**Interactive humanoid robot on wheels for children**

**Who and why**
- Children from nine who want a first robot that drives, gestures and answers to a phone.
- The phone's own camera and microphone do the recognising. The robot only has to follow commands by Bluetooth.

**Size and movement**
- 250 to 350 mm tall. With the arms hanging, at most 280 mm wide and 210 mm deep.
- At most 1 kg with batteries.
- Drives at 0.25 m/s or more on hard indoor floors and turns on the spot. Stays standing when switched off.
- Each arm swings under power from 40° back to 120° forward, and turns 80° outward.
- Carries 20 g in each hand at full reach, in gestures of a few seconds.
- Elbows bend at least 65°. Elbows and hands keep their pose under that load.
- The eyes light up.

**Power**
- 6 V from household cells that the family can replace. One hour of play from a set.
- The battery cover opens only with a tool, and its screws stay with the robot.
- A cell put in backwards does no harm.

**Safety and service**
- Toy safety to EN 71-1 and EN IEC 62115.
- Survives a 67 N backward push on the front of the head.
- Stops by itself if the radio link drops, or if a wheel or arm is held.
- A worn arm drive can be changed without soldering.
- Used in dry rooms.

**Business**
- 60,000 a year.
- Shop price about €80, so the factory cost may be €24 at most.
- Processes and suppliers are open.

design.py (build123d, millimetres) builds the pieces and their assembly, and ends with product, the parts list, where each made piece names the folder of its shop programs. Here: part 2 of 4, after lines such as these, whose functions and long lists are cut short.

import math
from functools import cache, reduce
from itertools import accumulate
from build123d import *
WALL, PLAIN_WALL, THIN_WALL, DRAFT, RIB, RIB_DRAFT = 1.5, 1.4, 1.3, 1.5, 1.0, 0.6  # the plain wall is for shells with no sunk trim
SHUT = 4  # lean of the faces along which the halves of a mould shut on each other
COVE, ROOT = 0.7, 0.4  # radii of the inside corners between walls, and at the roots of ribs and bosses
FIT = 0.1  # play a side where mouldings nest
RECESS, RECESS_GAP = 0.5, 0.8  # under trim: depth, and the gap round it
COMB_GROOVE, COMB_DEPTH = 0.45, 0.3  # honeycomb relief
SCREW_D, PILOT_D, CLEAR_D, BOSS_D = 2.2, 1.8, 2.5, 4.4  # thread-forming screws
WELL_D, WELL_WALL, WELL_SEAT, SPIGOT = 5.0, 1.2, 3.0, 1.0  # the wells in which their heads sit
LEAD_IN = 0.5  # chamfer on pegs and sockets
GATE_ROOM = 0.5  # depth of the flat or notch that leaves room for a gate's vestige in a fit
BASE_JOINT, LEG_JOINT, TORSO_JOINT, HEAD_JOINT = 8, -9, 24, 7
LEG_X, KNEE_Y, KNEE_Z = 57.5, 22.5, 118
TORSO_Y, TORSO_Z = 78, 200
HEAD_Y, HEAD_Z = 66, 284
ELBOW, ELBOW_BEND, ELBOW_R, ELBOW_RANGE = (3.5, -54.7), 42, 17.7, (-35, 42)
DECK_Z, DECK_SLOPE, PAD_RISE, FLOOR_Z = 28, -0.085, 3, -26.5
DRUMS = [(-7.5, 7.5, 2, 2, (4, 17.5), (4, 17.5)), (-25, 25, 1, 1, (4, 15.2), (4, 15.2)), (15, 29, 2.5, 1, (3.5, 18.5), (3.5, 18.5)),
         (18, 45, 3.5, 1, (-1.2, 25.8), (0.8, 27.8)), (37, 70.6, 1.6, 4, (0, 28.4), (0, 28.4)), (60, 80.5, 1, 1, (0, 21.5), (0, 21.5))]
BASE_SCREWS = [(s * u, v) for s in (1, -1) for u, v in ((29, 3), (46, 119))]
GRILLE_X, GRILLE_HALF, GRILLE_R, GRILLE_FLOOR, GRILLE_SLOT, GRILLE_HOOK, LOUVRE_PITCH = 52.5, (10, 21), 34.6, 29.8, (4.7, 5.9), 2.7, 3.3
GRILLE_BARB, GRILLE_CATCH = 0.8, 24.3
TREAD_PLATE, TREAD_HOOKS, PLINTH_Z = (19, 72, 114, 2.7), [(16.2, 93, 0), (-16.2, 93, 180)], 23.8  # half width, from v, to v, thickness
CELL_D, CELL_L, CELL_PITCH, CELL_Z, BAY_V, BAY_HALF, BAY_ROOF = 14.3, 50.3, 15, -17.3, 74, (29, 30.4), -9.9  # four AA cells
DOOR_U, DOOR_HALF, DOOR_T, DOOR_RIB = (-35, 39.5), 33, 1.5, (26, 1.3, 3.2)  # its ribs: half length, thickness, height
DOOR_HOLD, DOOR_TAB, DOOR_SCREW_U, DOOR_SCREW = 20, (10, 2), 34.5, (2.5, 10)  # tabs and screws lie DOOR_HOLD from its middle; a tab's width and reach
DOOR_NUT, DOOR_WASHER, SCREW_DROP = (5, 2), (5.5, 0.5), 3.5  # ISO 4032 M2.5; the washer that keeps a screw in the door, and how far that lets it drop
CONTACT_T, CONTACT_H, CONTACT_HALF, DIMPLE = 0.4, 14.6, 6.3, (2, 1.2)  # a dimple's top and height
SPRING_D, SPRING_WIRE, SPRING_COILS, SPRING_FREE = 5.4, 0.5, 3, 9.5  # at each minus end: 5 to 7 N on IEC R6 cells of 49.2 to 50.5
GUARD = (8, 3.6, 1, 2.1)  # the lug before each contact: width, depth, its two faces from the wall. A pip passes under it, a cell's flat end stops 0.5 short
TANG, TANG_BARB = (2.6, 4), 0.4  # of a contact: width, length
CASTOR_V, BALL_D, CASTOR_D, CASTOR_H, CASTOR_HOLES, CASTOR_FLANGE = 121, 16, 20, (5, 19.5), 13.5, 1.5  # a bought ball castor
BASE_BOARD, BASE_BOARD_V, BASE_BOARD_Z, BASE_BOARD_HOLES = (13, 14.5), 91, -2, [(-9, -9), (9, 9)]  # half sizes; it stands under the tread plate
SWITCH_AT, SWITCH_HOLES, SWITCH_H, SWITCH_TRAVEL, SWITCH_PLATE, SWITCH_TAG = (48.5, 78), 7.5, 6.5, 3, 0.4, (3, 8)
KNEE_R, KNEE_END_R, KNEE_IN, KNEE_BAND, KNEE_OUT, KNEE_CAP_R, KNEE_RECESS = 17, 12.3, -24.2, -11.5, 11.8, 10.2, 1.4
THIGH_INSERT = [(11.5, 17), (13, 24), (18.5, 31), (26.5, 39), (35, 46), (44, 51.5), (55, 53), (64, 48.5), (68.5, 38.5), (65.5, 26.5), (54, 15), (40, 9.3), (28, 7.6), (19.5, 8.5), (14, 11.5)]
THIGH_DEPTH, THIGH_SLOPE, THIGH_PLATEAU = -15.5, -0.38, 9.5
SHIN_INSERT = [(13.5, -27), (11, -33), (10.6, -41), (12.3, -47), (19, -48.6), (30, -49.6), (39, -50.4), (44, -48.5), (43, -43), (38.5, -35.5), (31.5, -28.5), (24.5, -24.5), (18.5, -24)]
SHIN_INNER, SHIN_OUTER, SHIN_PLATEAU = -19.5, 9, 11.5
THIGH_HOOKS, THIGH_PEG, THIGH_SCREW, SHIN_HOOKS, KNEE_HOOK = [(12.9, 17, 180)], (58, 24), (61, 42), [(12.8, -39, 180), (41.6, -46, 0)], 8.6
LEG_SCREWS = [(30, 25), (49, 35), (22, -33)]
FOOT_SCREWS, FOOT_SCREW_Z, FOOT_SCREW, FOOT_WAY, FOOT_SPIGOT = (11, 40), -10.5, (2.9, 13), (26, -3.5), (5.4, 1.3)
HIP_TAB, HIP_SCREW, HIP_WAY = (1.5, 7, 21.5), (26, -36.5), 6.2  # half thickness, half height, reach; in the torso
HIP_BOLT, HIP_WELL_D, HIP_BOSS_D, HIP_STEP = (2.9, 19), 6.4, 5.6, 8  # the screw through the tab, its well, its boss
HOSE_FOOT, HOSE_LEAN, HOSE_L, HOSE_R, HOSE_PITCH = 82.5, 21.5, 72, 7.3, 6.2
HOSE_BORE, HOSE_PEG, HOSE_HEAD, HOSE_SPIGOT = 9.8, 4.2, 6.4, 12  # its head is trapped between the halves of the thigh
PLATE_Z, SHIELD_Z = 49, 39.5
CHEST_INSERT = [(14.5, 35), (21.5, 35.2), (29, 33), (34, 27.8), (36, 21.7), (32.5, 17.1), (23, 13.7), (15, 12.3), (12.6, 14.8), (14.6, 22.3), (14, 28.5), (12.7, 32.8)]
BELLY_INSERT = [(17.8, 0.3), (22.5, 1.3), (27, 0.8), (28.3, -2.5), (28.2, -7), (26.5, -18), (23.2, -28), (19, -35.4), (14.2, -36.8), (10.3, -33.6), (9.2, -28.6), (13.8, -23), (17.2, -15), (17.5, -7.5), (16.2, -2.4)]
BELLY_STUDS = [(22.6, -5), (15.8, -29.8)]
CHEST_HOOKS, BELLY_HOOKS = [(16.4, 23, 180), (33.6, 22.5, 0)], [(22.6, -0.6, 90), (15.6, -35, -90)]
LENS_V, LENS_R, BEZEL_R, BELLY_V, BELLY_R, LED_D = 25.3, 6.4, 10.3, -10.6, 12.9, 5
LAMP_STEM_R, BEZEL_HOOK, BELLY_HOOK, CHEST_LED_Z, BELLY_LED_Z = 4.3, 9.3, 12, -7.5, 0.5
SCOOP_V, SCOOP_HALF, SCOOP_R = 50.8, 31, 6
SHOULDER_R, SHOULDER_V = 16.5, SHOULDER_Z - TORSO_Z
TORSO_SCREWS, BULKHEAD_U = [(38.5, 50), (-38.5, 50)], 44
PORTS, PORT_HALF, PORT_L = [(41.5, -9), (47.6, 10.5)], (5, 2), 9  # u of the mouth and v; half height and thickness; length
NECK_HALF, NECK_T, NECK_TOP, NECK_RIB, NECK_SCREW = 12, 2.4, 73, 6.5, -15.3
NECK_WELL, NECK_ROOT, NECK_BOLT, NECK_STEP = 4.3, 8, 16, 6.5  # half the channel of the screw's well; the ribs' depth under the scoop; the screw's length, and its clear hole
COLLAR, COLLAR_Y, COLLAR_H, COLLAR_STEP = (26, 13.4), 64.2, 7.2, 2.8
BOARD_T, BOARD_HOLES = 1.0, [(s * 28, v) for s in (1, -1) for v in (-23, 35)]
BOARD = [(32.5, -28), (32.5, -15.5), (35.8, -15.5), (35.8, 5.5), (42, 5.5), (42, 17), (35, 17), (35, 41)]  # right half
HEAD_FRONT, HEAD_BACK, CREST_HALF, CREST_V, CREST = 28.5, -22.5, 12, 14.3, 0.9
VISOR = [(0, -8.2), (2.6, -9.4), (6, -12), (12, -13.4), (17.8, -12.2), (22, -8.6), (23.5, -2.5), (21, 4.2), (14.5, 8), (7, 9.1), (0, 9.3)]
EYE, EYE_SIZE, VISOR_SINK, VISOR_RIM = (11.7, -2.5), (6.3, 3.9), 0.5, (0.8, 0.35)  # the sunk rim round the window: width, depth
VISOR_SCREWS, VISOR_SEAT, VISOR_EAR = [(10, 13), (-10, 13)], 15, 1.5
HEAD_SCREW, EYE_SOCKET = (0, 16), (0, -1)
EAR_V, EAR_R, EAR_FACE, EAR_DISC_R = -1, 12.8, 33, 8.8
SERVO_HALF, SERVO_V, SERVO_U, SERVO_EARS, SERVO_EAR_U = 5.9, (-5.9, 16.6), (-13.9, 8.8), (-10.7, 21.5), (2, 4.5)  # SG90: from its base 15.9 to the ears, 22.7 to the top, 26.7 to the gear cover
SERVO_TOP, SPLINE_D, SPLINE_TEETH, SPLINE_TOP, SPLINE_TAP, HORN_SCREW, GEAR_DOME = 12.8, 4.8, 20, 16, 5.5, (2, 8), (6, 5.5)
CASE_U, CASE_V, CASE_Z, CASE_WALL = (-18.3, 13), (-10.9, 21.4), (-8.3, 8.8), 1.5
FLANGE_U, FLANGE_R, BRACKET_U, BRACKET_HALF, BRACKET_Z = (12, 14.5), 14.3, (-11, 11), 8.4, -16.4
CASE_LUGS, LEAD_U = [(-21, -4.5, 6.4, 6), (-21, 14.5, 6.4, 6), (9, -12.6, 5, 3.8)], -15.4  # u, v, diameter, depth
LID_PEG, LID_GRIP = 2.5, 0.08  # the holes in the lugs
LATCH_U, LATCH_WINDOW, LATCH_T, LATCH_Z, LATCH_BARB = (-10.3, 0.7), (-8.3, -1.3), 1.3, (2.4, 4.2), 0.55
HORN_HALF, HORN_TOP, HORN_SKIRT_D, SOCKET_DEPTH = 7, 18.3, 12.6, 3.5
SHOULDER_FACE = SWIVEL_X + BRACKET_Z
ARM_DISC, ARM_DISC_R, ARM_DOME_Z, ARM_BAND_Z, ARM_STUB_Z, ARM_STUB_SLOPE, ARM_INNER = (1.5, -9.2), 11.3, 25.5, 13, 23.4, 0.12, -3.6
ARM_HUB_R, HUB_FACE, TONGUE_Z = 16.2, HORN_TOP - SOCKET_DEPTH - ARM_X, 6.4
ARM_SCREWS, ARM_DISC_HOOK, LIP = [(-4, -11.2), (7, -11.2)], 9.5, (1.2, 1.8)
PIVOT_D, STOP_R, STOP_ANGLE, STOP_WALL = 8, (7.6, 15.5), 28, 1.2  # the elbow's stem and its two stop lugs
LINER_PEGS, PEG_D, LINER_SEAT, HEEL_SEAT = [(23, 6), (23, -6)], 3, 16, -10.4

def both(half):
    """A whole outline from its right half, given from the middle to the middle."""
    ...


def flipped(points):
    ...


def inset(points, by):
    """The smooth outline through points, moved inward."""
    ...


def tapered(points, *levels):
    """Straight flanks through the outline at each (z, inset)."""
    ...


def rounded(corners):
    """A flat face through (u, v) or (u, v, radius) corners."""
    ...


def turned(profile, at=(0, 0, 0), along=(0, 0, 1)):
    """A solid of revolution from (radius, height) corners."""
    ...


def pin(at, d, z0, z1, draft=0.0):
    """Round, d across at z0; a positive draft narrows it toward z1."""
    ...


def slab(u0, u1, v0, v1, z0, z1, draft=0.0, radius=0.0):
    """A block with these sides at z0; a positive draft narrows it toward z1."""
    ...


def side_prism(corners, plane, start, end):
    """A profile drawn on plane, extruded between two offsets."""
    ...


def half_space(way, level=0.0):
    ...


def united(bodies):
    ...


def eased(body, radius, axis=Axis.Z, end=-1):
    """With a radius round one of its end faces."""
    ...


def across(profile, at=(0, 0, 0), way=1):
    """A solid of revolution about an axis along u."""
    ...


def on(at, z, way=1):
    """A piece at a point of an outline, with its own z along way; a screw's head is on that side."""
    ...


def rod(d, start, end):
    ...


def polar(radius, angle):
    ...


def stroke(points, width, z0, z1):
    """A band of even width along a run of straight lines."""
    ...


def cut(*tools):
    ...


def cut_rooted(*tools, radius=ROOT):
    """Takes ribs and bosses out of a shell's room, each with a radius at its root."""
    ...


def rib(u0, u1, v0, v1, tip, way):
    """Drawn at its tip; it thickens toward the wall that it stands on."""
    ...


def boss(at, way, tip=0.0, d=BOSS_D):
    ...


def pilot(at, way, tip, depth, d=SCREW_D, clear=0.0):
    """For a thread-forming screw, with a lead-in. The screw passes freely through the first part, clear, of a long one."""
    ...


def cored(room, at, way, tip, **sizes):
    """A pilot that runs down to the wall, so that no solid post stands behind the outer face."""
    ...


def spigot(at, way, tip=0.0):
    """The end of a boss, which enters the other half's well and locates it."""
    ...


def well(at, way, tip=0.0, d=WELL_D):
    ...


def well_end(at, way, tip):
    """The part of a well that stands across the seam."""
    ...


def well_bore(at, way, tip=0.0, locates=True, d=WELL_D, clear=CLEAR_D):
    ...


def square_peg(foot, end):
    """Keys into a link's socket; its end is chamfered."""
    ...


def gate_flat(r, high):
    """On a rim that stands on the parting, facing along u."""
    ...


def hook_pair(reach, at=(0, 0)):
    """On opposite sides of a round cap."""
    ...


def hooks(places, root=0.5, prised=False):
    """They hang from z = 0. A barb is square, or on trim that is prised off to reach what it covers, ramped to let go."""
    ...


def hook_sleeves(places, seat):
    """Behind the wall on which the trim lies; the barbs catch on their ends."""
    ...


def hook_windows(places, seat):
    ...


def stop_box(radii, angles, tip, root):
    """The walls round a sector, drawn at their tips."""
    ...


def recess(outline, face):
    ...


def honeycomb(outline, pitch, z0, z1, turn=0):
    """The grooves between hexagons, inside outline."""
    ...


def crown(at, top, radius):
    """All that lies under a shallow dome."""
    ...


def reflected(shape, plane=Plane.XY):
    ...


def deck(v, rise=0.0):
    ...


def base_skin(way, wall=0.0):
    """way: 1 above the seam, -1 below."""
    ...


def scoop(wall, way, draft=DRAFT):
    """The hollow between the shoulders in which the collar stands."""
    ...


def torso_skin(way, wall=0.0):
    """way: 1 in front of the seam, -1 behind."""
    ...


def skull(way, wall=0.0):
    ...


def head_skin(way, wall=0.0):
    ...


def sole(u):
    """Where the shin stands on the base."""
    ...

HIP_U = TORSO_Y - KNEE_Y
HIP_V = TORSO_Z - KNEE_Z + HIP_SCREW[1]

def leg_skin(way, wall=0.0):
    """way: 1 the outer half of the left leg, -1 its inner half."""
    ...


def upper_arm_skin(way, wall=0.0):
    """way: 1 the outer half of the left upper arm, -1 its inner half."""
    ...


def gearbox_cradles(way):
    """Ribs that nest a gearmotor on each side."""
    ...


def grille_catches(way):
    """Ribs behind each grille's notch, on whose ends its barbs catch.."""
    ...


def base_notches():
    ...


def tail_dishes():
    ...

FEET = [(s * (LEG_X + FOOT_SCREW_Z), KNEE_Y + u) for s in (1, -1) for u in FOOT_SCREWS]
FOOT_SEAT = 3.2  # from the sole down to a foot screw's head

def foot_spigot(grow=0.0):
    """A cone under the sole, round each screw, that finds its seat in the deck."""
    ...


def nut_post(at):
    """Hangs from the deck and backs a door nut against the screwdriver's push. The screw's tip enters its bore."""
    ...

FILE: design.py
def make_base_top():
    half = HOSE_SPIGOT / 2 + 0.1
    with BuildPart() as room:
        add(base_skin(1, PLAIN_WALL))
        cut_rooted(*gearbox_cradles(1), *(boss(at, 1, BASE_JOINT) for at in BASE_SCREWS), *(boss(at, 1, deck(at[1], PAD_RISE) - FOOT_SEAT, 7.6) for at in FEET))
        cut(*grille_catches(1), *hook_sleeves(TREAD_HOOKS, PLINTH_Z), *(nut_post(at) for at in DOOR_SCREWS))
    with BuildPart() as shell:
        add(base_skin(1))
        cut(room.part)
        add([spigot(at, 1, BASE_JOINT) for at in BASE_SCREWS])
        add([nut_post(at) & half_space(-1, 1) for at in DOOR_SCREWS])
        cut(*base_notches(), *tail_dishes(), *(cored(base_skin(1, PLAIN_WALL), at, 1, BASE_JOINT - SPIGOT) for at in BASE_SCREWS), *hook_windows(TREAD_HOOKS, PLINTH_Z))
        cut(slab(-12, 12, TREAD_PLATE[1] + 3, TREAD_PLATE[2] - 3, PLINTH_Z - 3, PLINTH_Z + 1, radius=3))  # reaches the plugs under the tread plate
        cut(*(pin(at, FOOT_SCREW[0] + 0.3, 10, 35) for at in FEET), *(Pos(*at, deck(at[1], PAD_RISE)) * foot_spigot(FIT) for at in FEET))
        for s in (1, -1):
            cut(pin((s * (LEG_X + FOOT_WAY[1]), KNEE_Y + FOOT_WAY[0]), 10, 20, 35), Pos(s * LEG_X, KNEE_Y + HOSE_FOOT) * slab(-half, half, -half - 0.7, half + 1.4, 17, 30, radius=half - 0.1))
    return shell.part


CELL_VS = [BAY_V + (k - 1.5) * CELL_PITCH for k in range(4)]
DOOR_Z = FLOOR_Z + DOOR_T
WASHER_Z = DOOR_Z + SCREW_DROP
NUT_Z = WASHER_Z + DOOR_WASHER[1] + WALL
DOOR_SCREWS = [(DOOR_SCREW_U, BAY_V + s * DOOR_HOLD) for s in (1, -1)]
CASTOR_SCREWS, CASTOR_SCREW_Z = [(s * CASTOR_HOLES, CASTOR_V) for s in (1, -1)], FLOOR_Z - CASTOR_FLANGE
CELL_U = BAY_HALF[0] - CONTACT_T - DIMPLE[1]  # where a pip meets its dimple
SPRING_L = BAY_HALF[0] - CONTACT_T + CELL_U - CELL_L
SWITCH_Z = FLOOR_Z + WALL + SWITCH_H
# side of the bay, v of the middle, number of cells that it touches
CONTACTS = [(1, CELL_VS[0], 1), (1, BAY_V, 2), (1, CELL_VS[3], 1), (-1, BAY_V - CELL_PITCH, 2), (-1, BAY_V + CELL_PITCH, 2)]


def bay(wall=0.0):
    """Its corners are rounded, but for those at the ends of the roof, where the contacts seat."""
    (u, v), top = BAY_HALF, BAY_ROOF + wall
    box = slab(-u - wall, u + wall, BAY_V - v - wall, BAY_V + v + wall, top, FLOOR_Z - 1, -RIB_DRAFT)
    _, upright, roof = box.edges().group_by(Axis.Z)
    return box.fillet(COVE + wall, upright + roof.filter_by(Axis.X))


def door_plan(grow, z0, z1):
    return slab(DOOR_U[0] - grow, DOOR_U[1] + grow, BAY_V - DOOR_HALF - grow, BAY_V + DOOR_HALF + grow, z0, z1, -DRAFT, 4)


def tab_windows():
    """In the door's ledge: its tabs reach through them, over the floor."""
    half = DOOR_TAB[0] / 2 + 0.3
    return [slab(DOOR_U[0] - 4, DOOR_U[0] + 4, v - half, v + half, DOOR_Z, DOOR_Z + 3, -2) for _, v in DOOR_SCREWS]


def hexagon(flats, z0, z1):
    return side_prism([polar(flats / math.sqrt(3), 30 + 60 * k) for k in range(6)], Plane.XY, z0, z1)


def nut_pocket(at):
    """The nut is pressed in from inside; under it is room for the screw's washer."""
    flats, high = DOOR_NUT
    lead_in = pin((0, 0), flats - 0.1, NUT_Z + high - LEAD_IN, NUT_Z + high + 1, -40)
    washer = pin((0, 0), DOOR_WASHER[0] + 0.4, WASHER_Z + DOOR_WASHER[1], DOOR_Z - 1, -1)
    return Pos(*at) * united([hexagon(flats - 0.08, NUT_Z, NUT_Z + high + 1), lead_in, pin((0, 0), DOOR_SCREW[0] + 0.3, DOOR_Z, NUT_Z + 1), washer])


def contact_half(cells):
    return CONTACT_HALF + (cells - 1) * CELL_PITCH / 2


def make_base_bottom():
    su, sv = SWITCH_AT
    board_screws = [(u, BASE_BOARD_V + v) for u, v in BASE_BOARD_HOLES]
    with BuildPart() as room:
        add(base_skin(-1, PLAIN_WALL))
        cut_rooted(*gearbox_cradles(-1), *(well(at, -1, BASE_JOINT) for at in BASE_SCREWS))
        cut_rooted(door_plan(THIN_WALL, DOOR_Z + THIN_WALL, FLOOR_Z - 1), radius=COVE)
        cut_rooted(bay(THIN_WALL), radius=COVE)
        cut(*grille_catches(-1), *(boss(at, -1, NUT_Z + DOOR_NUT[1] + 0.3, 9.4) for at in DOOR_SCREWS))
        cut_rooted(*(boss((su, sv + s * SWITCH_HOLES), -1, SWITCH_Z) for s in (1, -1)), *(boss(at, -1, FLOOR_Z + 7) for at in CASTOR_SCREWS), *(boss(at, -1, BASE_BOARD_Z) for at in board_screws))
    with BuildPart() as pocket:
        add(bay())
        for v in CELL_VS[1:]:
            cut_rooted(slab(-15, 15, v - CELL_PITCH / 2 - 0.5, v - CELL_PITCH / 2 + 0.5, BAY_ROOF - 3.5, BAY_ROOF + 1, -2))
        wide, deep, back, face = GUARD
        cut(*(slab(s * (BAY_HALF[0] - back - 0.04), s * (BAY_HALF[0] - face), v - wide / 2, v + wide / 2, BAY_ROOF - deep, BAY_ROOF + 1, -RIB_DRAFT) for s in (1, -1) for v in CELL_VS))
    with BuildPart() as shell:
        add(base_skin(-1))
        cut(room.part)
        add([well_end(at, -1, BASE_JOINT) for at in BASE_SCREWS])
        cut(pocket.part, door_plan(0.2, DOOR_Z, FLOOR_Z - 1))
        cut(*tab_windows(), *(nut_pocket(at) for at in DOOR_SCREWS))
        cut(*base_notches(), *tail_dishes(), *(well_bore(at, -1, BASE_JOINT) for at in BASE_SCREWS), *(pilot(at, -1, BASE_BOARD_Z, 6.5) for at in board_screws))
        cut(pin((0, CASTOR_V), CASTOR_D + 2 * FIT, FLOOR_Z + WALL + 0.1, FLOOR_Z - 1, -10), *(pilot(at, 1, FLOOR_Z, 5.8) for at in CASTOR_SCREWS))
        cut(slab(su - 1.7, su + 1.7, sv - 1.7 - SWITCH_TRAVEL / 2, sv + 1.7 + SWITCH_TRAVEL / 2, FLOOR_Z - 1, FLOOR_Z + 3), *(pilot((su, sv + s * SWITCH_HOLES), -1, SWITCH_Z, 6.8) for s in (1, -1)))
        for s, v, cells in CONTACTS:  # slots for the plates' tangs
            for end in (1, -1):
                at, half = v + end * (contact_half(cells) - TANG[0] / 2), (TANG[0] + FIT) / 2
                cut(slab(s * BAY_HALF[0], s * (BAY_HALF[0] - CONTACT_T - FIT), at - half, at + half, BAY_ROOF - 0.01, BAY_ROOF + 3))
    return shell.part

def make_battery_door():
    """Two tabs hook over the floor at one end, two captive screws hold the other; its ribs span between them."""
    (half, t, high), (wide, reach), edge = DOOR_RIB, DOOR_TAB, DOOR_U[0]
    with BuildPart() as door:
        add(Pos(0, -BAY_V, -DOOR_Z) * door_plan(0, DOOR_Z, FLOOR_Z))
        with Locations(*((0, s * v) for s in (1, -1) for v in (CELL_PITCH, BAY_HALF[1] - 0.85)), (0, 0)):
            add(slab(-half, half, -t / 2, t / 2, -0.5, high, 2))
        with GridLocations(0, 2 * DOOR_HOLD, 1, 2):
            add(side_prism([(edge + 0.05, -0.5), (edge + 0.05, FIT), (edge - reach, FIT), (edge - reach, 1), (edge - reach + LEAD_IN, WALL + FIT), (edge + 1.4, WALL + FIT), (edge + 1.6, -0.5)], Plane.XZ, -wide / 2, wide / 2))
        cut(*(pin((u, v - BAY_V), DOOR_SCREW[0] + 0.3, -3, 1) for u, v in DOOR_SCREWS))
    return door.part


DIMPLE_V = CELL_Z - BAY_ROOF + CONTACT_H


def dimples(cells):
    """On the cells' axes. One meets a pip, or centres the spring that is soldered round it."""
    return [(((cells - 1) / 2 - k) * CELL_PITCH, DIMPLE_V) for k in range(cells)]


def contact_outline(cells):
    """The plate: v runs from the door to the roof, where two barbed tangs stand out."""
    half, top, catch = contact_half(cells), CONTACT_H + TANG[1], CONTACT_H + THIN_WALL + 0.15
    right = [(half, 0, 0.6), (half, catch, 0.1), (half + TANG_BARB, catch, 0.1), (half + TANG_BARB, catch + 0.4, 0.3), (half - 0.3, top, 0.6), (half - TANG[0], top, 0.8), (half - TANG[0], CONTACT_H, 0.2)]
    return [*right, *((-u, v, r) for u, v, r in right[::-1])]


def contact(cells):
    d, high = DIMPLE
    with BuildPart() as plate:
        extrude(rounded(contact_outline(cells)), CONTACT_T, dir=(0, 0, 1))
        add([pin(at, d, CONTACT_T + high, CONTACT_T, -45) for at in dimples(cells)])
        cut(*(pin(at, d, high, 0, -45) for at in dimples(cells)))
    return plate.part


def make_bridge_contact():
    return contact(2)


def make_terminal_contact():
    return contact(1)


def make_cell_spring():
    with BuildPart() as spring:
        with BuildSketch():
            Circle(SPRING_D / 2)
            Circle(SPRING_D / 2 - SPRING_WIRE, mode=Mode.SUBTRACT)
        extrude(amount=SPRING_L)
    return spring.part


def make_base_board():
    """The chassis is wired to it, and the body's leads plug into it."""
    with BuildPart() as board:
        with BuildSketch():
            RectangleRounded(2 * BASE_BOARD[0], 2 * BASE_BOARD[1], 1)
        extrude(amount=BOARD_T)
        with Locations(*BASE_BOARD_HOLES):
            Hole(CLEAR_D / 2)
    return board.part


GRILLE_SEAT = DRUMS[4][4][1]


def barrel(r, half=40):
    return across([(0, -half), (r, -half), (r, half), (0, half)])


def grille_slots():
    u, v = GRILLE_SLOT
    return [slab(-u, u, s * GRILLE_HOOK, s * v, GRILLE_CATCH, GRILLE_R + 1, -RIB_DRAFT) for s in (1, -1)]


def grille_relief():
    """Behind the slots and the bar that carries the hooks."""
    u, v = (half + FIT for half in GRILLE_SLOT)
    return slab(-u, u, -v, v, GRILLE_R - 3.1, 24, -SHUT)


def grille_hook_sides():
    return slab(-3.4, 3.4, -9, 9, GRILLE_CATCH - 3, GRILLE_R, -SHUT)


def make_grille():
    """About the axle: z forward."""
    (u, v), slot_v, bar, catch = GRILLE_HALF, GRILLE_SLOT[1], GRILLE_R - 1.8, GRILLE_CATCH
    with BuildPart() as field:
        add(slab(2.7 - u, u - 2.7, 2.9 - v, v - 2.9, 18, 40, -2, 4) - barrel(GRILLE_FLOOR))
        for k in range(4):
            for s in (1, -1):
                middle = s * (slot_v + 1.1 + k * LOUVRE_PITCH)
                cut(slab(-u, u, middle - 1.25, middle + 1.25, 22, 34, 2.5) & barrel(bar))
    with BuildPart() as grille:
        add(slab(-u - 0.2, u + 0.2, -v - 0.3, v + 0.3, 20, 40, 2, 7) & barrel(GRILLE_R))
        cut(barrel(GRILLE_SEAT + 0.03), field.part)
        add(slab(1.5 - u, u - 1.5, -GRILLE_HOOK - 0.1, GRILLE_HOOK + 0.1, GRILLE_FLOOR - 0.8, bar + 0.2, 3))
        cut(grille_relief())
        for s in (1, -1):
            hook = [(GRILLE_BARB, bar - 1), (GRILLE_BARB, catch - 0.5), (-0.2, catch - 2.5), (-1, catch - 2.5), (-1.25, bar - 1)]
            add(side_prism([(s * (GRILLE_HOOK + a), z) for a, z in hook], Plane.YZ, -5, 5) & grille_hook_sides())
        cut(*grille_slots())
    return grille.part


def make_tread_plate():
    half, v0, v1, t = TREAD_PLATE
    with BuildPart() as plate:
        add(slab(-half, half, 0, v1 - v0, 0, 1.5, 10, 3))
        add(slab(2 - half, half - 2, 2, v1 - v0 - 2, 1.4, t - 0.6, 30, 2.5))
        cut(slab(5 - half, half - 5, 3, v1 - v0 - 3, -1, t - 0.6 - THIN_WALL, 10, 2))  # cored from below
        for row in range(7):
            with Locations(*(Pos((k - 2) * 5.6, (v1 - v0) / 2 + (row - 3) * 4.9, 0) * Rot(0, 0, 45 if (row + k) % 2 else -45) for k in range(5))):
                add(slab(-2.3, 2.3, -0.8, 0.8, t - 0.7, t, 20))
        add(hooks([(u, v - v0, turn) for u, v, turn in TREAD_HOOKS], prised=True))
    return plate.part


# ---------------------------------------------------------------- legs

HOSE = Pos(HOSE_FOOT, sole(HOSE_FOOT)) * Rot(0, 0, HOSE_LEAN) * Rot(-90, 0, 0)  # the hose as the leg sees it
HOSE_DECK = Rot(0, HOSE_LEAN - math.degrees(math.atan(DECK_SLOPE)), 0)  # the deck as the hose sees it


def at_knee(face, bodies):
    """Placed on the floor of the recess in an end of the knee."""
    return [on((0, 0), face - math.copysign(KNEE_RECESS, face), face) * body for body in bodies]


def knee_recess(face):
    return at_knee(face, [pin((0, 0), 2 * (KNEE_CAP_R + FIT), 0, KNEE_RECESS + 1)])[0]


def hose_hole():
    return HOSE * pin((0, 0), HOSE_PEG + 0.15, HOSE_L - 4, HOSE_L + 6)


@cache
def make_left_leg_outer():
    trim = (THIGH_HOOKS, THIGH_PLATEAU - RECESS), (SHIN_HOOKS, SHIN_PLATEAU - RECESS)
    with BuildPart() as room:
        add(leg_skin(1, WALL))
        cut(*(well(at, 1, LEG_JOINT) for at in LEG_SCREWS), boss(THIGH_SCREW, 1, 2), *(sleeve for pad in trim for sleeve in hook_sleeves(*pad)), *at_knee(KNEE_OUT, hook_sleeves(hook_pair(KNEE_HOOK), 0)))
    with BuildPart() as shell:
        add(leg_skin(1))
        cut(room.part)
        add([well_end(at, 1, LEG_JOINT) for at in LEG_SCREWS])
        cut(recess(THIGH_INSERT, THIGH_PLATEAU), recess(SHIN_INSERT, SHIN_PLATEAU), knee_recess(KNEE_OUT))
        cut(*(well_bore(at, 1, LEG_JOINT) for at in LEG_SCREWS), pilot(THIGH_SCREW, -1, THIGH_PLATEAU - RECESS, 6), pin(THIGH_PEG, PEG_D, THIGH_PLATEAU - 3, THIGH_PLATEAU + 1), hose_hole())
        cut(*(window for pad in trim for window in hook_windows(*pad)), *at_knee(KNEE_OUT, hook_windows(hook_pair(KNEE_HOOK), 0)))
    return shell.part


def at_foot(u):
    """A foot screw's place on the sole, with z up the shin and v inboard."""
    return Pos(u, sole(u), FOOT_SCREW_Z) * Rot(-90, 0, 0)


def foot_holes(u):
    """The screw's pilot, and a pocket that parts its boss from the shin's wall."""
    wall = FOOT_SCREW_Z - SHIN_INNER - PLAIN_WALL - FIT
    return [at_foot(u) * hole for hole in (pin((0, 0), FOOT_SCREW[0] * 0.8 + 0.1, -2.5, 11, RIB_DRAFT), slab(-1.9, 1.9, 2.9, wall, -1, 11.2, RIB_DRAFT))]


def sole_notch():
    u, z = FOOT_WAY
    return slab(u - 3.5, u + 3.5, sole(u) - 2, sole(u) + 4, 1, z - 3.5, 2)


def hip_hole():
    return rod(HIP_BOLT[0] + 0.3, (HIP_U - 2, HIP_V, HIP_SCREW[0] - LEG_X), (HIP_U + 3, HIP_V, HIP_SCREW[0] - LEG_X))


def inner_leg_half(cap_hooks):
    half_t, half_h, reach = HIP_TAB
    nose = slab(HIP_U - half_t + 1, HIP_U + half_t - 1, HIP_V - half_h + 1, HIP_V + half_h - 1, reach - LEG_X - FIT, 0, -25)  # the tab's lead-in
    with BuildPart() as room:
        add(leg_skin(-1, PLAIN_WALL))
        cut_rooted(*(boss(at, -1, LEG_JOINT) for at in LEG_SCREWS), *(rib(u - 3.3, u + 3.3, sole(u) - 2, sole(u) + 12.5, FOOT_SCREW_Z + 3, -1) for u in FOOT_SCREWS))
        cut(*at_knee(KNEE_IN, hook_sleeves(cap_hooks, 0)))
    with BuildPart() as shell:
        add(leg_skin(-1))
        add(slab(HIP_U - half_t, HIP_U + half_t, HIP_V - half_h, HIP_V + half_h, -17, reach - LEG_X, 0.5) & nose)
        cut(room.part)
        add([*(spigot(at, -1, LEG_JOINT) for at in LEG_SCREWS), *(at_foot(u) * foot_spigot() for u in FOOT_SCREWS)])
        cut(*(cored(leg_skin(-1, PLAIN_WALL), at, -1, LEG_JOINT + SPIGOT) for at in LEG_SCREWS), *(hole for u in FOOT_SCREWS for hole in foot_holes(u)), hip_hole(), hose_hole())
        cut(knee_recess(KNEE_IN), slab(HIP_U - HIP_WAY - 3.6, HIP_U - HIP_WAY + 3.6, HIP_V - 4, HIP_V + 4, -14, -26, radius=1))  # a plug passes the hip
        cut(sole_notch(), *at_knee(KNEE_IN, hook_windows(cap_hooks, 0)))
    return shell.part


def make_left_leg_inner():
    """Its knee has a plain recess, with no cap."""
    return inner_leg_half([])


def make_right_leg_outer():
    return reflected(make_left_leg_outer())


def make_right_leg_inner():
    return reflected(inner_leg_half(hook_pair(KNEE_HOOK)))


def make_knee_cap():
    r = KNEE_CAP_R
    with BuildPart() as cap:
        add(turned([(r - 1.9, 0), (r, 0), (r, 1.5), (r - 0.8, 1.5), (5, 3.7, 14), (0, 3.7), (0, 2.2), (4.5, 2.2, 10), (r - 2, 0.8)]))
        add(hooks(hook_pair(KNEE_HOOK), 1.4))
        cut(gate_flat(r, 2))  # it faces the rear
    return cap.part


def comb_pad(outline, height, pitch, places, turn=0, prised=False):
    """A flat trim pad with a bevelled border round a honeycomb."""
    with BuildPart() as pad:
        add(tapered(outline, (0, 0), (height - 1.1, 0.1), (height, 1.2)))
        cut(honeycomb(inset(outline, 1.7), pitch, height - COMB_DEPTH, height + 1, turn))
        add(hooks(places, prised=prised))
    return pad.part


@cache
def make_left_thigh_insert():
    middle, top, radius = (39, 29), 6.4, 190
    with BuildPart() as room:
        add(eased(tapered(THIGH_INSERT, (-1, 1.3), (6, 3.2)) & crown(middle, top - THIN_WALL, radius), COVE))
        cut(boss(THIGH_SCREW, 1, 0, 8), boss(THIGH_PEG, 1, 0, PEG_D - FIT))
    with BuildPart() as pad:
        add(tapered(THIGH_INSERT, (0, 0), (2.5, 0.1), (top + 0.5, 2.4)) & crown(middle, top, radius))
        cut(room.part, honeycomb(inset(THIGH_INSERT, 2.8), 7.4, 1, top + 1) - crown(middle, top - COMB_DEPTH, radius))
        add([*hooks(THIGH_HOOKS, 3.4), pin(THIGH_PEG, PEG_D - 2 * FIT, 0.5, -1.6, 1)])
        cut(pin(THIGH_SCREW, WELL_D, 1.4, top + 1, -8), pin(THIGH_SCREW, CLEAR_D, -1, 2))
    return pad.part


def make_right_thigh_insert():
    return reflected(make_left_thigh_insert())


@cache
def make_left_shin_insert():
    return comb_pad(SHIN_INSERT, 2.6, 6.4, SHIN_HOOKS, prised=True)


def make_right_shin_insert():
    return reflected(make_left_shin_insert())


def make_hose():
    """Along z from the deck; it leans in u."""
    cuff, valley = 11, HOSE_R - 0.9
    ribs = [corner for k in range(9) for corner in ((valley, cuff + (k + 0.2) * HOSE_PITCH), (HOSE_R + 0.6, cuff + (k + 0.55) * HOSE_PITCH, 1.6), (valley, cuff + (k + 0.9) * HOSE_PITCH))]
    with BuildPart() as hose:
        add(turned([(0, -6), (HOSE_R, -6), (HOSE_R, cuff), *ribs, (valley, HOSE_L - 2.1), (HOSE_PEG / 2, HOSE_L - 0.9), (HOSE_PEG / 2, HOSE_L + 1.8),
                    (HOSE_HEAD / 2, HOSE_L + 1.9), (HOSE_HEAD / 2, HOSE_L + 3), (HOSE_HEAD / 2 - LEAD_IN, HOSE_L + 3.5), (0, HOSE_L + 3.6)]))
        cut(HOSE_DECK * half_space(-1))
        add(pin((0, 0), HOSE_SPIGOT, 5, -7, RIB_DRAFT) - HOSE_DECK * half_space(-1, -1.8))
        cut(pin((0, 0), HOSE_BORE + 0.4, -8, HOSE_L - 3.4, RIB_DRAFT))
    return hose.part


# ---------------------------------------------------------------- torso

HIP_SCREWS = [(s * HIP_SCREW[0], HIP_SCREW[1]) for s in (1, -1)]
HIP_GAP = HIP_TAB[0] - 0.08  # the tab has drafted to this at its screw
HIP_WELL = 0.9 - HIP_GAP
NECK_Z = TORSO_Y - HEAD_Y


def torso_notches(s, way):
    """In one flank of one half: for the shoulder mount, the two servo sockets and the hip's tab."""
    return [slab(s * (BULKHEAD_U - 1), s * 56, SHOULDER_V - HORN_HALF - 0.02, SHOULDER_V + HORN_HALF + 0.02, way * (HORN_HALF + FIT), 0, -SHUT),
            *(slab(s * (u - 7.5), s * (u + 3), v - PORT_HALF[0] - 0.2, v + PORT_HALF[0] + 0.2, -PORT_HALF[1] - 0.15, PORT_HALF[1] + 0.15) for u, v in PORTS),
            slab(s * 30.3, s * 42, HIP_SCREW[1] - HIP_TAB[1] - FIT, HIP_SCREW[1] + HIP_TAB[1] + FIT, -HIP_TAB[0] - FIT, HIP_TAB[0] + FIT)]


NECK_BACK = NECK_Z - NECK_T - NECK_RIB
NECK_WAY = (NECK_WELL + NECK_HALF) / 2  # the middle of the channel for the eyes' wires, beside the screw's


def hip_way(s):
    """The notch for the wires, in front of the tab. Its corners are rounded, as the leg bears beside it."""
    notch = slab(s * 30.3, s * 42, HIP_SCREW[1] - 3.3, HIP_SCREW[1] + 3.3, 0, HIP_WAY + 3, SHUT)
    return notch.fillet(WALL, notch.edges().filter_by(Axis.X).group_by(Axis.Z)[-1])


def neck_ways():
    """The notch in the scoop, and the three channels behind the neck."""
    channels = [(-NECK_WELL, NECK_WELL), *((s * (NECK_WELL + WALL), s * (NECK_HALF - WALL)) for s in (1, -1))]
    return [slab(-NECK_HALF - 0.05, NECK_HALF + 0.05, SCOOP_V - 3, NECK_TOP + 2, NECK_BACK, -1, -SHUT),
            *(eased(slab(*sides, SCOOP_V - 3.6, NECK_TOP + 1.9, 0, NECK_Z - NECK_T, RIB_DRAFT), COVE) for sides in channels)]


def neck_end():
    """All that lies beyond the neck's leaning end.."""
    return Pos(0, NECK_TOP, NECK_BACK) * Rot(SHUT - 90, 0, 0) * half_space(1)


def neck_roots():
    """The neck's four ribs run on under the scoop, to the front of the chest.."""
    taper = side_prism([(SCOOP_V - NECK_ROOT, 0), (SCOOP_V, 0), (SCOOP_V, 45), (SCOOP_V - NECK_ROOT - 0.6, 45)], Plane.YZ, -20, 20)
    return [rib(s * u - RIB / 2, s * u + RIB / 2, 30, 60, NECK_BACK + FIT, 1) & taper for s in (1, -1) for u in (NECK_WELL + WALL / 2, NECK_HALF - WALL / 2)]


def bulkheads(way):
    """The second bearing of each shoulder mount."""
    walls = [rib(s * (BULKHEAD_U - 0.6), s * (BULKHEAD_U + 0.6), SHOULDER_V - 10.5, 66, 0, way) for s in (1, -1)]
    return walls + [rib(u, math.copysign(BULKHEAD_U, u), v - 0.7, v + 0.7, -1.6, way) for u, v in TORSO_SCREWS if way < 0]


def make_torso_front():
    pads = [(CHEST_INSERT, CHEST_HOOKS, PLATE_Z), (BELLY_INSERT, BELLY_HOOKS, SHIELD_Z)]
    pads += [(flipped(outline), [(-u, v, 180 - turn) for u, v, turn in places], face) for outline, places, face in pads]
    trim = [*((places, face - RECESS) for _, places, face in pads), (hook_pair(BEZEL_HOOK, (0, LENS_V)), PLATE_Z), (hook_pair(BELLY_HOOK, (0, BELLY_V)), SHIELD_Z)]
    with BuildPart() as room:
        add(torso_skin(1, WALL))
        cut(*(boss(at, 1, TORSO_JOINT) for at in TORSO_SCREWS), *(boss(at, 1, HIP_GAP, HIP_BOSS_D) for at in HIP_SCREWS), *(sleeve for piece in trim for sleeve in hook_sleeves(*piece)))
        cut(*bulkheads(1))
        cut(*neck_roots())  # no radius at their roots: the fillet fails on ribs this deep, and the channels behind the neck would take away only its rear end
    with BuildPart() as shell:
        add(torso_skin(1))
        add(slab(-NECK_HALF, NECK_HALF, SCOOP_V - 1.2, NECK_TOP + 1, NECK_BACK, NECK_Z, RIB_DRAFT) - neck_end())  # the neck
        fillet(edges(Select.NEW), COVE)
        for u in (NECK_WELL + WALL / 2, NECK_HALF - WALL / 2):  # its gussets, under the collar
            gusset = side_prism([(SCOOP_V - 1.1, NECK_Z - 1), (SCOOP_V + 7, NECK_Z - 1), (SCOOP_V - 1.1, NECK_Z + 11)], Plane.YZ, -20, 20)
            add([gusset & slab(s * u - 0.65, s * u + 0.65, 40, 70, NECK_Z - 2, NECK_Z + 12, RIB_DRAFT) for s in (1, -1)])
        cut(room.part)
        add([spigot(at, 1, TORSO_JOINT) for at in TORSO_SCREWS])
        cut(*(recess(outline, face) for outline, _, face in pads))
        cut(*(window for piece in trim for window in hook_windows(*piece)), *(pin((0, v), 2 * (LAMP_STEM_R + 2 * FIT), face - 3, face + 1) for v, face in ((LENS_V, PLATE_Z), (BELLY_V, SHIELD_Z))))
        cut(*torso_notches(1, 1), *torso_notches(-1, 1), *(cored(torso_skin(1, WALL), at, 1, TORSO_JOINT - SPIGOT) for at in TORSO_SCREWS))
        cut(*(cored(torso_skin(1, WALL), at, 1, HIP_GAP, d=HIP_BOLT[0], clear=HIP_STEP) for at in HIP_SCREWS))
        cut(hip_way(1), hip_way(-1), *neck_ways())
        cut(pin((0, HEAD_Z - TORSO_Z + NECK_SCREW), CLEAR_D, 0, 15))
    return shell.part


BOARD_Z = -PORT_HALF[1] - BOARD_T


def make_torso_back():
    with BuildPart() as room:
        add(torso_skin(-1, PLAIN_WALL))
        cut_rooted(*(well(at, -1, -HIP_GAP, HIP_WELL_D) for at in HIP_SCREWS), *(boss(at, -1, BOARD_Z) for at in BOARD_HOLES))
        cut(scoop(1.6, -1, RIB_DRAFT) - scoop(0, -1, -RIB_DRAFT))
        fillet(edges(Select.NEW).filter_by(lambda edge: edge.center().Z < 0), COVE)
        cut(*(well(at, -1, TORSO_JOINT) for at in TORSO_SCREWS), *bulkheads(-1))
    with BuildPart() as shell:
        add(torso_skin(-1))
        cut(room.part)
        add([well_end(at, -1, TORSO_JOINT) for at in TORSO_SCREWS])
        cut(*torso_notches(1, -1), *torso_notches(-1, -1), *(well_bore(at, -1, TORSO_JOINT) for at in TORSO_SCREWS), *(well_bore(at, -1, HIP_WELL, False, HIP_WELL_D, HIP_BOLT[0] + 0.3) for at in HIP_SCREWS))
        cut(*(cored(torso_skin(-1, PLAIN_WALL), at, -1, BOARD_Z) for at in BOARD_HOLES))
    return shell.part


@cache
def make_left_chest_insert():
    return comb_pad(CHEST_INSERT, 2, 6.2, CHEST_HOOKS)


def make_right_chest_insert():
    return reflected(make_left_chest_insert(), Plane.YZ)


@cache
def make_left_belly_insert():
    height = 2.2
    with BuildPart() as pad:
        add(tapered(BELLY_INSERT, (0, 0), (height - 0.8, 0.1), (height, 0.9)))
        with BuildSketch(Plane.XY.offset(height - 0.2)):
            for shift in (-1.9, 0, 1.9):
                with BuildLine() as rail:
                    ThreePointArc(*((u + shift, v - shift / 4) for u, v in (BELLY_STUDS[0], (21.3, -18), BELLY_STUDS[1])))
                SlotArc(rail.edges()[0], 1.1)
        extrude(amount=0.6)
        add([pin(at, 7.4, height - 0.2, height + 0.7, 20) for at in BELLY_STUDS])
        add(hooks(BELLY_HOOKS))
    return pad.part


def make_right_belly_insert():
    return reflected(make_left_belly_insert(), Plane.YZ)


LENS_FLANGE = LENS_R + 1.1


def make_lens_bezel():
    bore = LENS_FLANGE + FIT
    with BuildPart() as bezel:
        add(turned([(bore, 0), (BEZEL_R, 0), (BEZEL_R - 0.2, 2.2), (BEZEL_R - 1.2, 3.2), (LENS_R + 0.9, 3.2), (LENS_R + FIT, 2.2), (LENS_R + FIT, 1.2), (bore, 1.2)]))
        add(hooks(hook_pair(BEZEL_HOOK)))
    return bezel.part


def make_chest_lens():
    """Its flange lies on the chest, under the bezel; the lamp stands in its stem."""
    bore, foot = (LED_D + FIT) / 2, CHEST_LED_Z + 1
    with BuildPart() as lens:
        add(turned([(0, 4), (3.2, 4, 8), (LENS_R - 0.1, 2.2), (LENS_R, 1.1), (LENS_FLANGE, 1.1), (LENS_FLANGE, 0), (5.4, 0), (5.2, 1.2), (4.1, 1.4), (3.9, foot),
                    (bore + 0.2, foot), (bore, foot + 2.2), (bore, foot + 5), (bore - 0.2, 1.6), (0, 2)]))
        cut(gate_flat(LENS_FLANGE, 2))
    return lens.part


def make_belly_boss():
    bore, stem = (LED_D + FIT) / 2, LAMP_STEM_R
    with BuildPart() as dome:
        add(turned([(BELLY_R - WALL, 0), (BELLY_R, 0), (BELLY_R - 0.2, 1.6), (11, 3.6, 3), (8.4, 4.2), (8.1, 8.6, 1), (4.9, 9), (4.4, 6), (bore + 0.1, 6), (bore, BELLY_LED_Z + 3.8),
                    (bore, BELLY_LED_Z + 1), (3.05, BELLY_LED_Z + 1), (3.15, -2.8), (stem - 0.3, -2.8), (stem, -2.5), (stem, 0), (stem + 0.1, 4.4), (6.7, 4.4), (7, 2.7), (10.2, 2.1), (BELLY_R - WALL - 0.1, 0.9)]))
        add(hooks(hook_pair(BELLY_HOOK), 1.6))
    return dome.part


def make_collar():
    """About the middle of its foot, which follows the draft of the scoop."""
    (u, v), top = COLLAR, COLLAR_H + COLLAR_STEP
    def body(wall):
        plan = lambda du, dv, z: Pos(0, 0, z) * rounded([(a * (u - du - wall), b * (v - dv - wall), 5 - wall) for a, b in ((1, 1), (-1, 1), (-1, -1), (1, -1))]).outer_wire()
        return [Solid.make_loft([plan(-0.8, -0.3, -1.5 - wall), plan(3.8, 1.2, COLLAR_H - wall)], ruled=True), slab(wall - 17, 17 - wall, wall - 9, 12.1 - wall, 4, top - wall, 5, 4 - wall)]
    neck = HEAD_Y - COLLAR_Y
    with BuildPart() as collar:
        add(body(0))
        cut(*body(THIN_WALL), Pos(0, TORSO_Y - COLLAR_Y, 0.02) * Rot(DRAFT, 0, 0) * half_space(-1))
        cut(slab(-NECK_HALF - 0.1, NECK_HALF + 0.1, neck - 0.1, neck + NECK_T + NECK_RIB + 0.1, 5, 12))
        cut(slab(-3, 3, neck - 1.7, neck + 1, 5, 12, radius=0.8))  # clears the gate under the jaw
    return collar.part


MOUNT_FOOT = -SOCKET_DEPTH - WALL - 0.14


def make_shoulder_mount():
    """Its square peg points along z, and ends on z = 0."""
    foot, tail = MOUNT_FOOT, BULKHEAD_U - 1 - SHOULDER_FACE - SOCKET_DEPTH
    with BuildPart() as mount:
        add([square_peg(foot - 0.5, 0), slab(-HORN_HALF, HORN_HALF, -HORN_HALF, HORN_HALF, foot - 1, tail, RIB_DRAFT, 1)])
        add(slab(-9.5, 9.5, -9.5, 9.5, foot - THIN_WALL, foot, DRAFT, 3))
        cut(slab(-5.6, 5.6, -5.6, 5.6, tail - 1, -THIN_WALL, 1, 1))
        add(pin((0, 0), BOSS_D + 0.4, -1, foot - THIN_WALL - 0.6, 1))
        cut(pilot((0, 0), -1, 0, 5.8))
    return mount.part


def board_outline():
    return [(*c, 1) for c in (*BOARD, *flipped(BOARD)[::-1])]


def make_main_board():
    with BuildPart() as board:
        extrude(rounded(board_outline()), BOARD_T, dir=(0, 0, 1))
        with Locations(*BOARD_HOLES):
            Hole(CLEAR_D / 2)
    return board.part


# ---------------------------------------------------------------- head

EAR_SEAT = EAR_FACE - WALL - 0.2


def ear_holes():
    return [rod(2 * EAR_DISC_R + 0.3, (s * (EAR_SEAT - 0.5), EAR_V, 0), (s * 36, EAR_V, 0)) for s in (1, -1)]


def head_shell(way, bosses):
    with BuildPart() as room:
        add(head_skin(way, WALL))
        cut(*bosses, *(rib(s * 24.5, s * (EAR_SEAT - 1.4), EAR_V - RIB / 2, EAR_V + RIB / 2, way * 5, way) for s in (1, -1)))
    with BuildPart() as shell:
        add(head_skin(way))
        cut(room.part, *ear_holes())
    return shell.part


def visor_window():
    return tapered(both(VISOR), (VISOR_SEAT - VISOR_EAR, 0), (32, 0.27))


def neck_notch():
    return slab(-NECK_HALF - FIT, NECK_HALF + FIT, -26, -19.5, -NECK_T - NECK_RIB - FIT, 1, -SHUT)

def make_head_front():
    with BuildPart() as shell:
        add(head_shell(1, [boss(HEAD_SCREW, 1, HEAD_JOINT), boss((0, NECK_SCREW), 1), *(boss(at, 1, VISOR_SEAT) for at in VISOR_SCREWS)]))
        add(spigot(HEAD_SCREW, 1, HEAD_JOINT))
        cut(visor_window(), tapered(both(VISOR), (VISOR_SEAT, -VISOR_RIM[0] + 0.2), (32, -VISOR_RIM[0])) - skull(1, VISOR_RIM[1]))
        room = head_skin(1, WALL)
        cut(cored(room, HEAD_SCREW, 1, HEAD_JOINT - SPIGOT), cored(room, (0, NECK_SCREW), 1, 0, clear=NECK_STEP), *(cored(room, at, 1, VISOR_SEAT) for at in VISOR_SCREWS))
    return shell.part


def make_head_back():
    with BuildPart() as shell:
        add(head_shell(-1, [well(HEAD_SCREW, -1, HEAD_JOINT), well((0, NECK_SCREW), -1, -NECK_T)]))
        add(well_end(HEAD_SCREW, -1, HEAD_JOINT))
        cut(well_bore(HEAD_SCREW, -1, HEAD_JOINT), well_bore((0, NECK_SCREW), -1, 1 - NECK_T, False), neck_notch())
    return shell.part


def eye(s, grow, z0, z1):
    ring = lambda z, by: Pos(s * EYE[0], EYE[1], z) * Rot(0, 0, 6 * s) * Wire(Edge.make_ellipse(EYE_SIZE[0] + by, EYE_SIZE[1] + by))
    return Solid.make_loft([ring(z, grow + math.tan(math.radians(2)) * (HEAD_FRONT - 3 - z)) for z in (z0, z1)], ruled=True)


def visor_body(wall=0.0):
    foot = VISOR_SEAT - VISOR_EAR - (wall > 0)
    return skull(1, VISOR_SINK + wall) & tapered(both(VISOR), (foot, FIT + wall * 0.85), (32, FIT + 0.27 + wall * 0.85))


def make_visor():
    foot = VISOR_SEAT - VISOR_EAR
    with BuildPart() as visor:
        add(visor_body())
        add([slab(u - 3, u + 3, 7.8, v + 2.8, foot, VISOR_SEAT, radius=1.2) for u, v in VISOR_SCREWS])
        cut(eased(visor_body(1.5), COVE), *(eye(s, FIT, 20, 32) for s in (1, -1)), *(pin(at, CLEAR_D, 10, 17) for at in VISOR_SCREWS))
    return visor.part


DIFFUSER_Z = VISOR_SEAT - 2 * VISOR_EAR


def make_eye_diffuser():
    with BuildPart() as diffuser:
        add([slab(-20.5, 20.5, -8.3, 10.5, DIFFUSER_Z, DIFFUSER_Z + VISOR_EAR, radius=3), *(slab(u - 3, u + 3, 7.8, v + 2.8, DIFFUSER_Z, DIFFUSER_Z + VISOR_EAR, radius=1.2) for u, v in VISOR_SCREWS)])
        add([eye(s, 0, DIFFUSER_Z + 1, 32) & skull(1, VISOR_SINK - 0.15) for s in (1, -1)])
        cut(*(eye(s, -1.2, DIFFUSER_Z - 1, 32) & skull(1, VISOR_SINK + 1.3) for s in (1, -1)), *(pin(at, CLEAR_D, 10, 17) for at in VISOR_SCREWS), slab(-3.6, 3.6, -5, 11, 10, 17, radius=0.8))
    return diffuser.part


EYE_BOARD = [(u, v, 1) for u, v in ((-19, -8), (19, -8), (19, 8), (13.5, 8), (13.5, 16), (4, 16), (4, 11), (-4, 11), (-4, 16), (-13.5, 16), (-13.5, 8), (-19, 8))]


def make_eye_board():
    with BuildPart() as board:
        extrude(rounded(EYE_BOARD), BOARD_T, dir=(0, 0, 1))
        with Locations(*VISOR_SCREWS):
            Hole(CLEAR_D / 2)
    return board.part


def make_ear_disc():
    r = EAR_DISC_R
    with BuildPart() as disc:
        add(turned([(r - 1.8, -1.3), (r + 1.1, -1.3), (r + 1.1, 0), (r, 0), (r - 0.05, 0.9), (r - 1, 0.9), (r - 1.3, 2), (r - 2.2, 2.8), (0, 3), (0, 1.5), (r - 3.2, 1.3), (r - 2.6, -0.2)]))
    return disc.part


# ---------------------------------------------------------------- shoulders

def case_box(way, wall=0.0):
    depth = CASE_Z[way > 0] - way * wall * 1.2
    return slab(CASE_U[0] + wall, CASE_U[1] - wall, CASE_V[0] + wall, CASE_V[1] - wall, -way * 0.5 * (wall > 0), depth, 1, 0.4 if wall else 1.2)


def horn_bore():
    """With room beside it for the small dome of the servo's gear cover."""
    (v, d), top = GEAR_DOME, SERVO_TOP + 0.2
    dome = across([(0, CASE_U[1] - 3), (d / 2 + 0.3, CASE_U[1] - 3), (d / 2 + 0.3, top), (0, top + 0.05)], (0, v, 0))
    return rod(HORN_SKIRT_D + 0.25, (CASE_U[1] - 3, 0, 0), (FLANGE_U[1] + 2, 0, 0)).fuse(dome)


def latch_windows():
    return [slab(*LATCH_WINDOW, v + s * 0.02, v + s * 3, LATCH_Z[0], CASE_Z[0] - 1, -1) for v, s in zip(CASE_V, (-1, 1))]


def ear_windows(way):
    return [slab(SERVO_EAR_U[0] - FIT, SERVO_EAR_U[1] + 2 * FIT, v - 2.3, v + 2.3, way * (SERVO_HALF + FIT), -way, -SHUT) for v in CASE_V]


def lead_ways():
    return [slab(LEAD_U - 0.8, LEAD_U + 0.8, CASE_V[0] - 1, CASE_V[0] + 2, -2.4, 2.4), slab(CASE_U[0] - 4, CASE_U[0] + 2, 2, 7.6, -2.2, 2.2)]


def case_flange(way):
    """The thrust face on which a tilted link bears."""
    return across([(0, FLANGE_U[0] - 0.4), (FLANGE_R, FLANGE_U[0]), (FLANGE_R, HORN_TOP), (0, HORN_TOP)]) & slab(0, FLANGE_U[1], -20, 20, 0, way * 20, RIB_DRAFT)


def case_half(way):
    """What the two halves of a servo housing share."""
    with BuildPart() as room:
        add(case_box(way, CASE_WALL))
        cut(*(rib(-11.6, -10.4, v, v + s * 6, way * 1.5, way) for v, s in ((SERVO_V[0] - 0.2, -1), (SERVO_V[1] + 0.2, 1))))
        cut(*(rib(u - RIB / 2, u + RIB / 2, *CASE_V, way * (SERVO_HALF + 0.15), way) for u in (-11, 0.3)))
    with BuildPart() as half:
        add([case_box(way), case_flange(way)])
        add([pin((u, v), d - 0.8 * (way > 0), 0, 3 if way > 0 else -depth, 2) for u, v, d, depth in CASE_LUGS])
        add(slab(CASE_U[0] - 2.6, CASE_U[0] + 0.5, CASE_LUGS[0][1], CASE_LUGS[1][1], 0, way * 1.6))
        cut(room.part, horn_bore())
        cut(*ear_windows(way), *lead_ways())
    return half.part


def square_socket(face):
    """Takes a horn or a shoulder mount. Its mouth is chamfered, and notched in each side to clear a horn's gate."""
    half = HORN_HALF + FIT / 2
    def square(grow, z):
        return Pos(0, 0, z) * rounded([(a * (half + grow), b * (half + grow), 0.8 + grow) for a, b in ((-1, -1), (1, -1), (1, 1), (-1, 1))]).outer_wire()
    notches = [Rot(0, 0, turn) * slab(-half - GATE_ROOM, half + GATE_ROOM, -1.4, 1.4, face + 1.2, face - 0.2, -DRAFT) for turn in (0, 90)]
    return united([Solid.make_loft([square(0, face + SOCKET_DEPTH), square(0.04, face + LEAD_IN), square(LEAD_IN, face - 0.2)], ruled=True), *notches])


SOCKET_SEAT = BRACKET_Z + SOCKET_DEPTH + WALL


def bracket_room(wall=CASE_WALL):
    return slab(BRACKET_U[0] + wall, BRACKET_U[1] - wall, wall - BRACKET_HALF, BRACKET_HALF - wall, -5, SOCKET_SEAT - CASE_WALL + wall, 1)


@cache
def make_servo_cradle_a():
    with BuildPart() as cradle:
        add(case_half(-1))
        add(slab(*BRACKET_U, -BRACKET_HALF, BRACKET_HALF, CASE_Z[0] + 1, BRACKET_Z, 1))
        add([slab(u, u + 1.7, CASE_V[0] + 0.3, -CASE_V[0], CASE_Z[0] + 1, BRACKET_Z, 1) for u in (BRACKET_U[0] - 0.3, BRACKET_U[1] - 3.5)])
        for v, s in zip(CASE_V, (-1, 1)):
            add(side_prism([(v - s * 0.5, CASE_Z[0] + 1), (v - s * 0.5, 0), (v + s * 0.1, 0), (v + s * 0.15, LATCH_Z[1]), (v + s * LATCH_T, LATCH_Z[1]), (v + s * (LATCH_T + 0.15), 0), (v + s * LATCH_T, CASE_Z[0] + 1)], Plane.YZ, -20, 20) & united([slab(*LATCH_U, -30, 30, 0, z, 1) for z in (-10, 10)]))
        cut(*latch_windows(), bracket_room(), square_socket(BRACKET_Z), pin((0, 0), CLEAR_D - 0.1, -20, -8))
        r = LID_PEG / 2
        cut(*(turned([(0, 0.1), (r + 0.3, 0.1), (r, -0.3), (r, -3), (r + 0.2, -7), (0, -7)], (u, v, 0)) for u, v, *_ in CASE_LUGS))
    return cradle.part


@cache
def make_servo_lid_a():
    middle, top = (CASE_V[0] + CASE_V[1]) / 2, CASE_Z[1]
    marks = [[(-3, -8.5), (3, -8.5), (6.5, -4.5), (6.5, -3)], [(5.5, -5), (9, -5), (12.3, 0), (9, 5), (5.5, 5)], [(6.5, 3), (3, 8.5), (-3, 8.5), (-6.5, 3)], [(-5.5, 5), (-9, 5), (-12.3, 0), (-9, -5), (-6.5, -4)],
             [(4, -3), (5.5, 0), (3, 4.8), (-3, 4.8), (-4, 2.5)], [(2.5, -4.8), (-3, -4.8), (-5.5, 0)], [(2.5, -1.2), (-1.5, -1.2), (-1.5, 1.6)], [(-5, -11.8), (5, -11.8)], [(-5, 11.8), (5, 11.8)]]
    with BuildPart() as lid:
        add(case_half(1))
        r = (LID_PEG + LID_GRIP) / 2  # the pegs are pressed into the cradle's lugs, and share a pull on the arm with the latches
        add([turned([(0, 1), (r, 1), (r, -3), (r - 0.4, -3.5), (0, -3.5)], (u, v, 0)) for u, v, *_ in CASE_LUGS])
        for v, s in zip(CASE_V, (-1, 1)):
            add(side_prism([(v - s * 0.5, 0), (v + s * 0.01, 0), (v + s * LATCH_BARB, LATCH_Z[0] - 0.9), (v + s * LATCH_BARB, LATCH_Z[0] - FIT), (v - s * 0.5, LATCH_Z[0] - FIT)], Plane.YZ, LATCH_WINDOW[0] + 0.3, LATCH_WINDOW[1] - 0.3))
        for mark in marks:
            cut(*stroke([(u - 3, v + middle) for u, v in mark], 1.05, top - 0.8, top + 1))
    return lid.part


def make_servo_cradle_b():
    return reflected(make_servo_cradle_a(), Plane.XZ)


def make_servo_lid_b():
    return reflected(make_servo_lid_a(), Plane.XZ)


def serration(grow, z0, z1):
    """The micro servo's output spline."""
    star = [polar(SPLINE_D / 2 + grow - 0.25 * (k % 2), k * 180 / SPLINE_TEETH) for k in range(2 * SPLINE_TEETH)]
    return side_prism(star, Plane.XY, z0, z1)


def make_horn():
    """Along z, at the heights that it has along the servo's output."""
    skirt, square = SERVO_TOP + 0.3, FLANGE_U[1] + 0.3
    with BuildPart() as horn:
        add([square_peg(square, HORN_TOP), pin((0, 0), HORN_SKIRT_D, skirt, square + 1)])
        cut(turned([(3.65, skirt - 1), (5.2, skirt - 1), (5.05, HORN_TOP - THIN_WALL), (3.8, HORN_TOP - THIN_WALL)]))
        cut(serration(0.03, skirt - 1, SPLINE_TOP), pin((0, 0), 2.2, 10, 20))
        cut(pin((0, 0), SPLINE_D + 0.7, skirt - FIT, skirt + 0.7, 45))  # leads the spline in
    return horn.part


# ---------------------------------------------------------------- arms

def tongue_stops():
    """Two boxes in the tongue, between which the forearm's lugs swing."""
    a0, a1 = (-90 - ELBOW_BEND + end for end in ELBOW_RANGE)
    clear = STOP_ANGLE / 2 + 0.3
    return [Pos(*ELBOW) * stop_box((STOP_R[0], ELBOW_R - 0.6), (a1 + clear + turn, a0 + 180 - clear + turn), -1, TONGUE_Z) for turn in (0, 180)]


@cache
def make_left_upper_arm_outer():
    disc = hook_pair(ARM_DISC_HOOK, ARM_DISC), ARM_DOME_Z - RECESS
    with BuildPart() as room:
        add(upper_arm_skin(1, WALL))
        cut_rooted(*(well(at, 1) for at in ARM_SCREWS))
        cut(*tongue_stops())
        fillet(edges(Select.NEW).filter_by_position(Axis.Z, TONGUE_Z - 2 * WALL, TONGUE_Z), ROOT)
        cut(*hook_sleeves(*disc))
        (u0, v), (u1, _) = ARM_SCREWS
        cut(*(rib(u0, u1, v + s * 2.2, v + s * 3.3, 0.5, 1) for s in (1, -1)))  # webs make one stiff tube of the two wells
    with BuildPart() as shell:
        add(upper_arm_skin(1))
        cut(room.part)
        cut(pin(ARM_DISC, 2 * ARM_DISC_R + 0.6, ARM_DOME_Z - RECESS, ARM_DOME_Z + 1, -20), pin(ELBOW, PIVOT_D + 0.3, 3, 7))
        cut(*(well_bore(at, 1) for at in ARM_SCREWS), *hook_windows(*disc))
    return shell.part
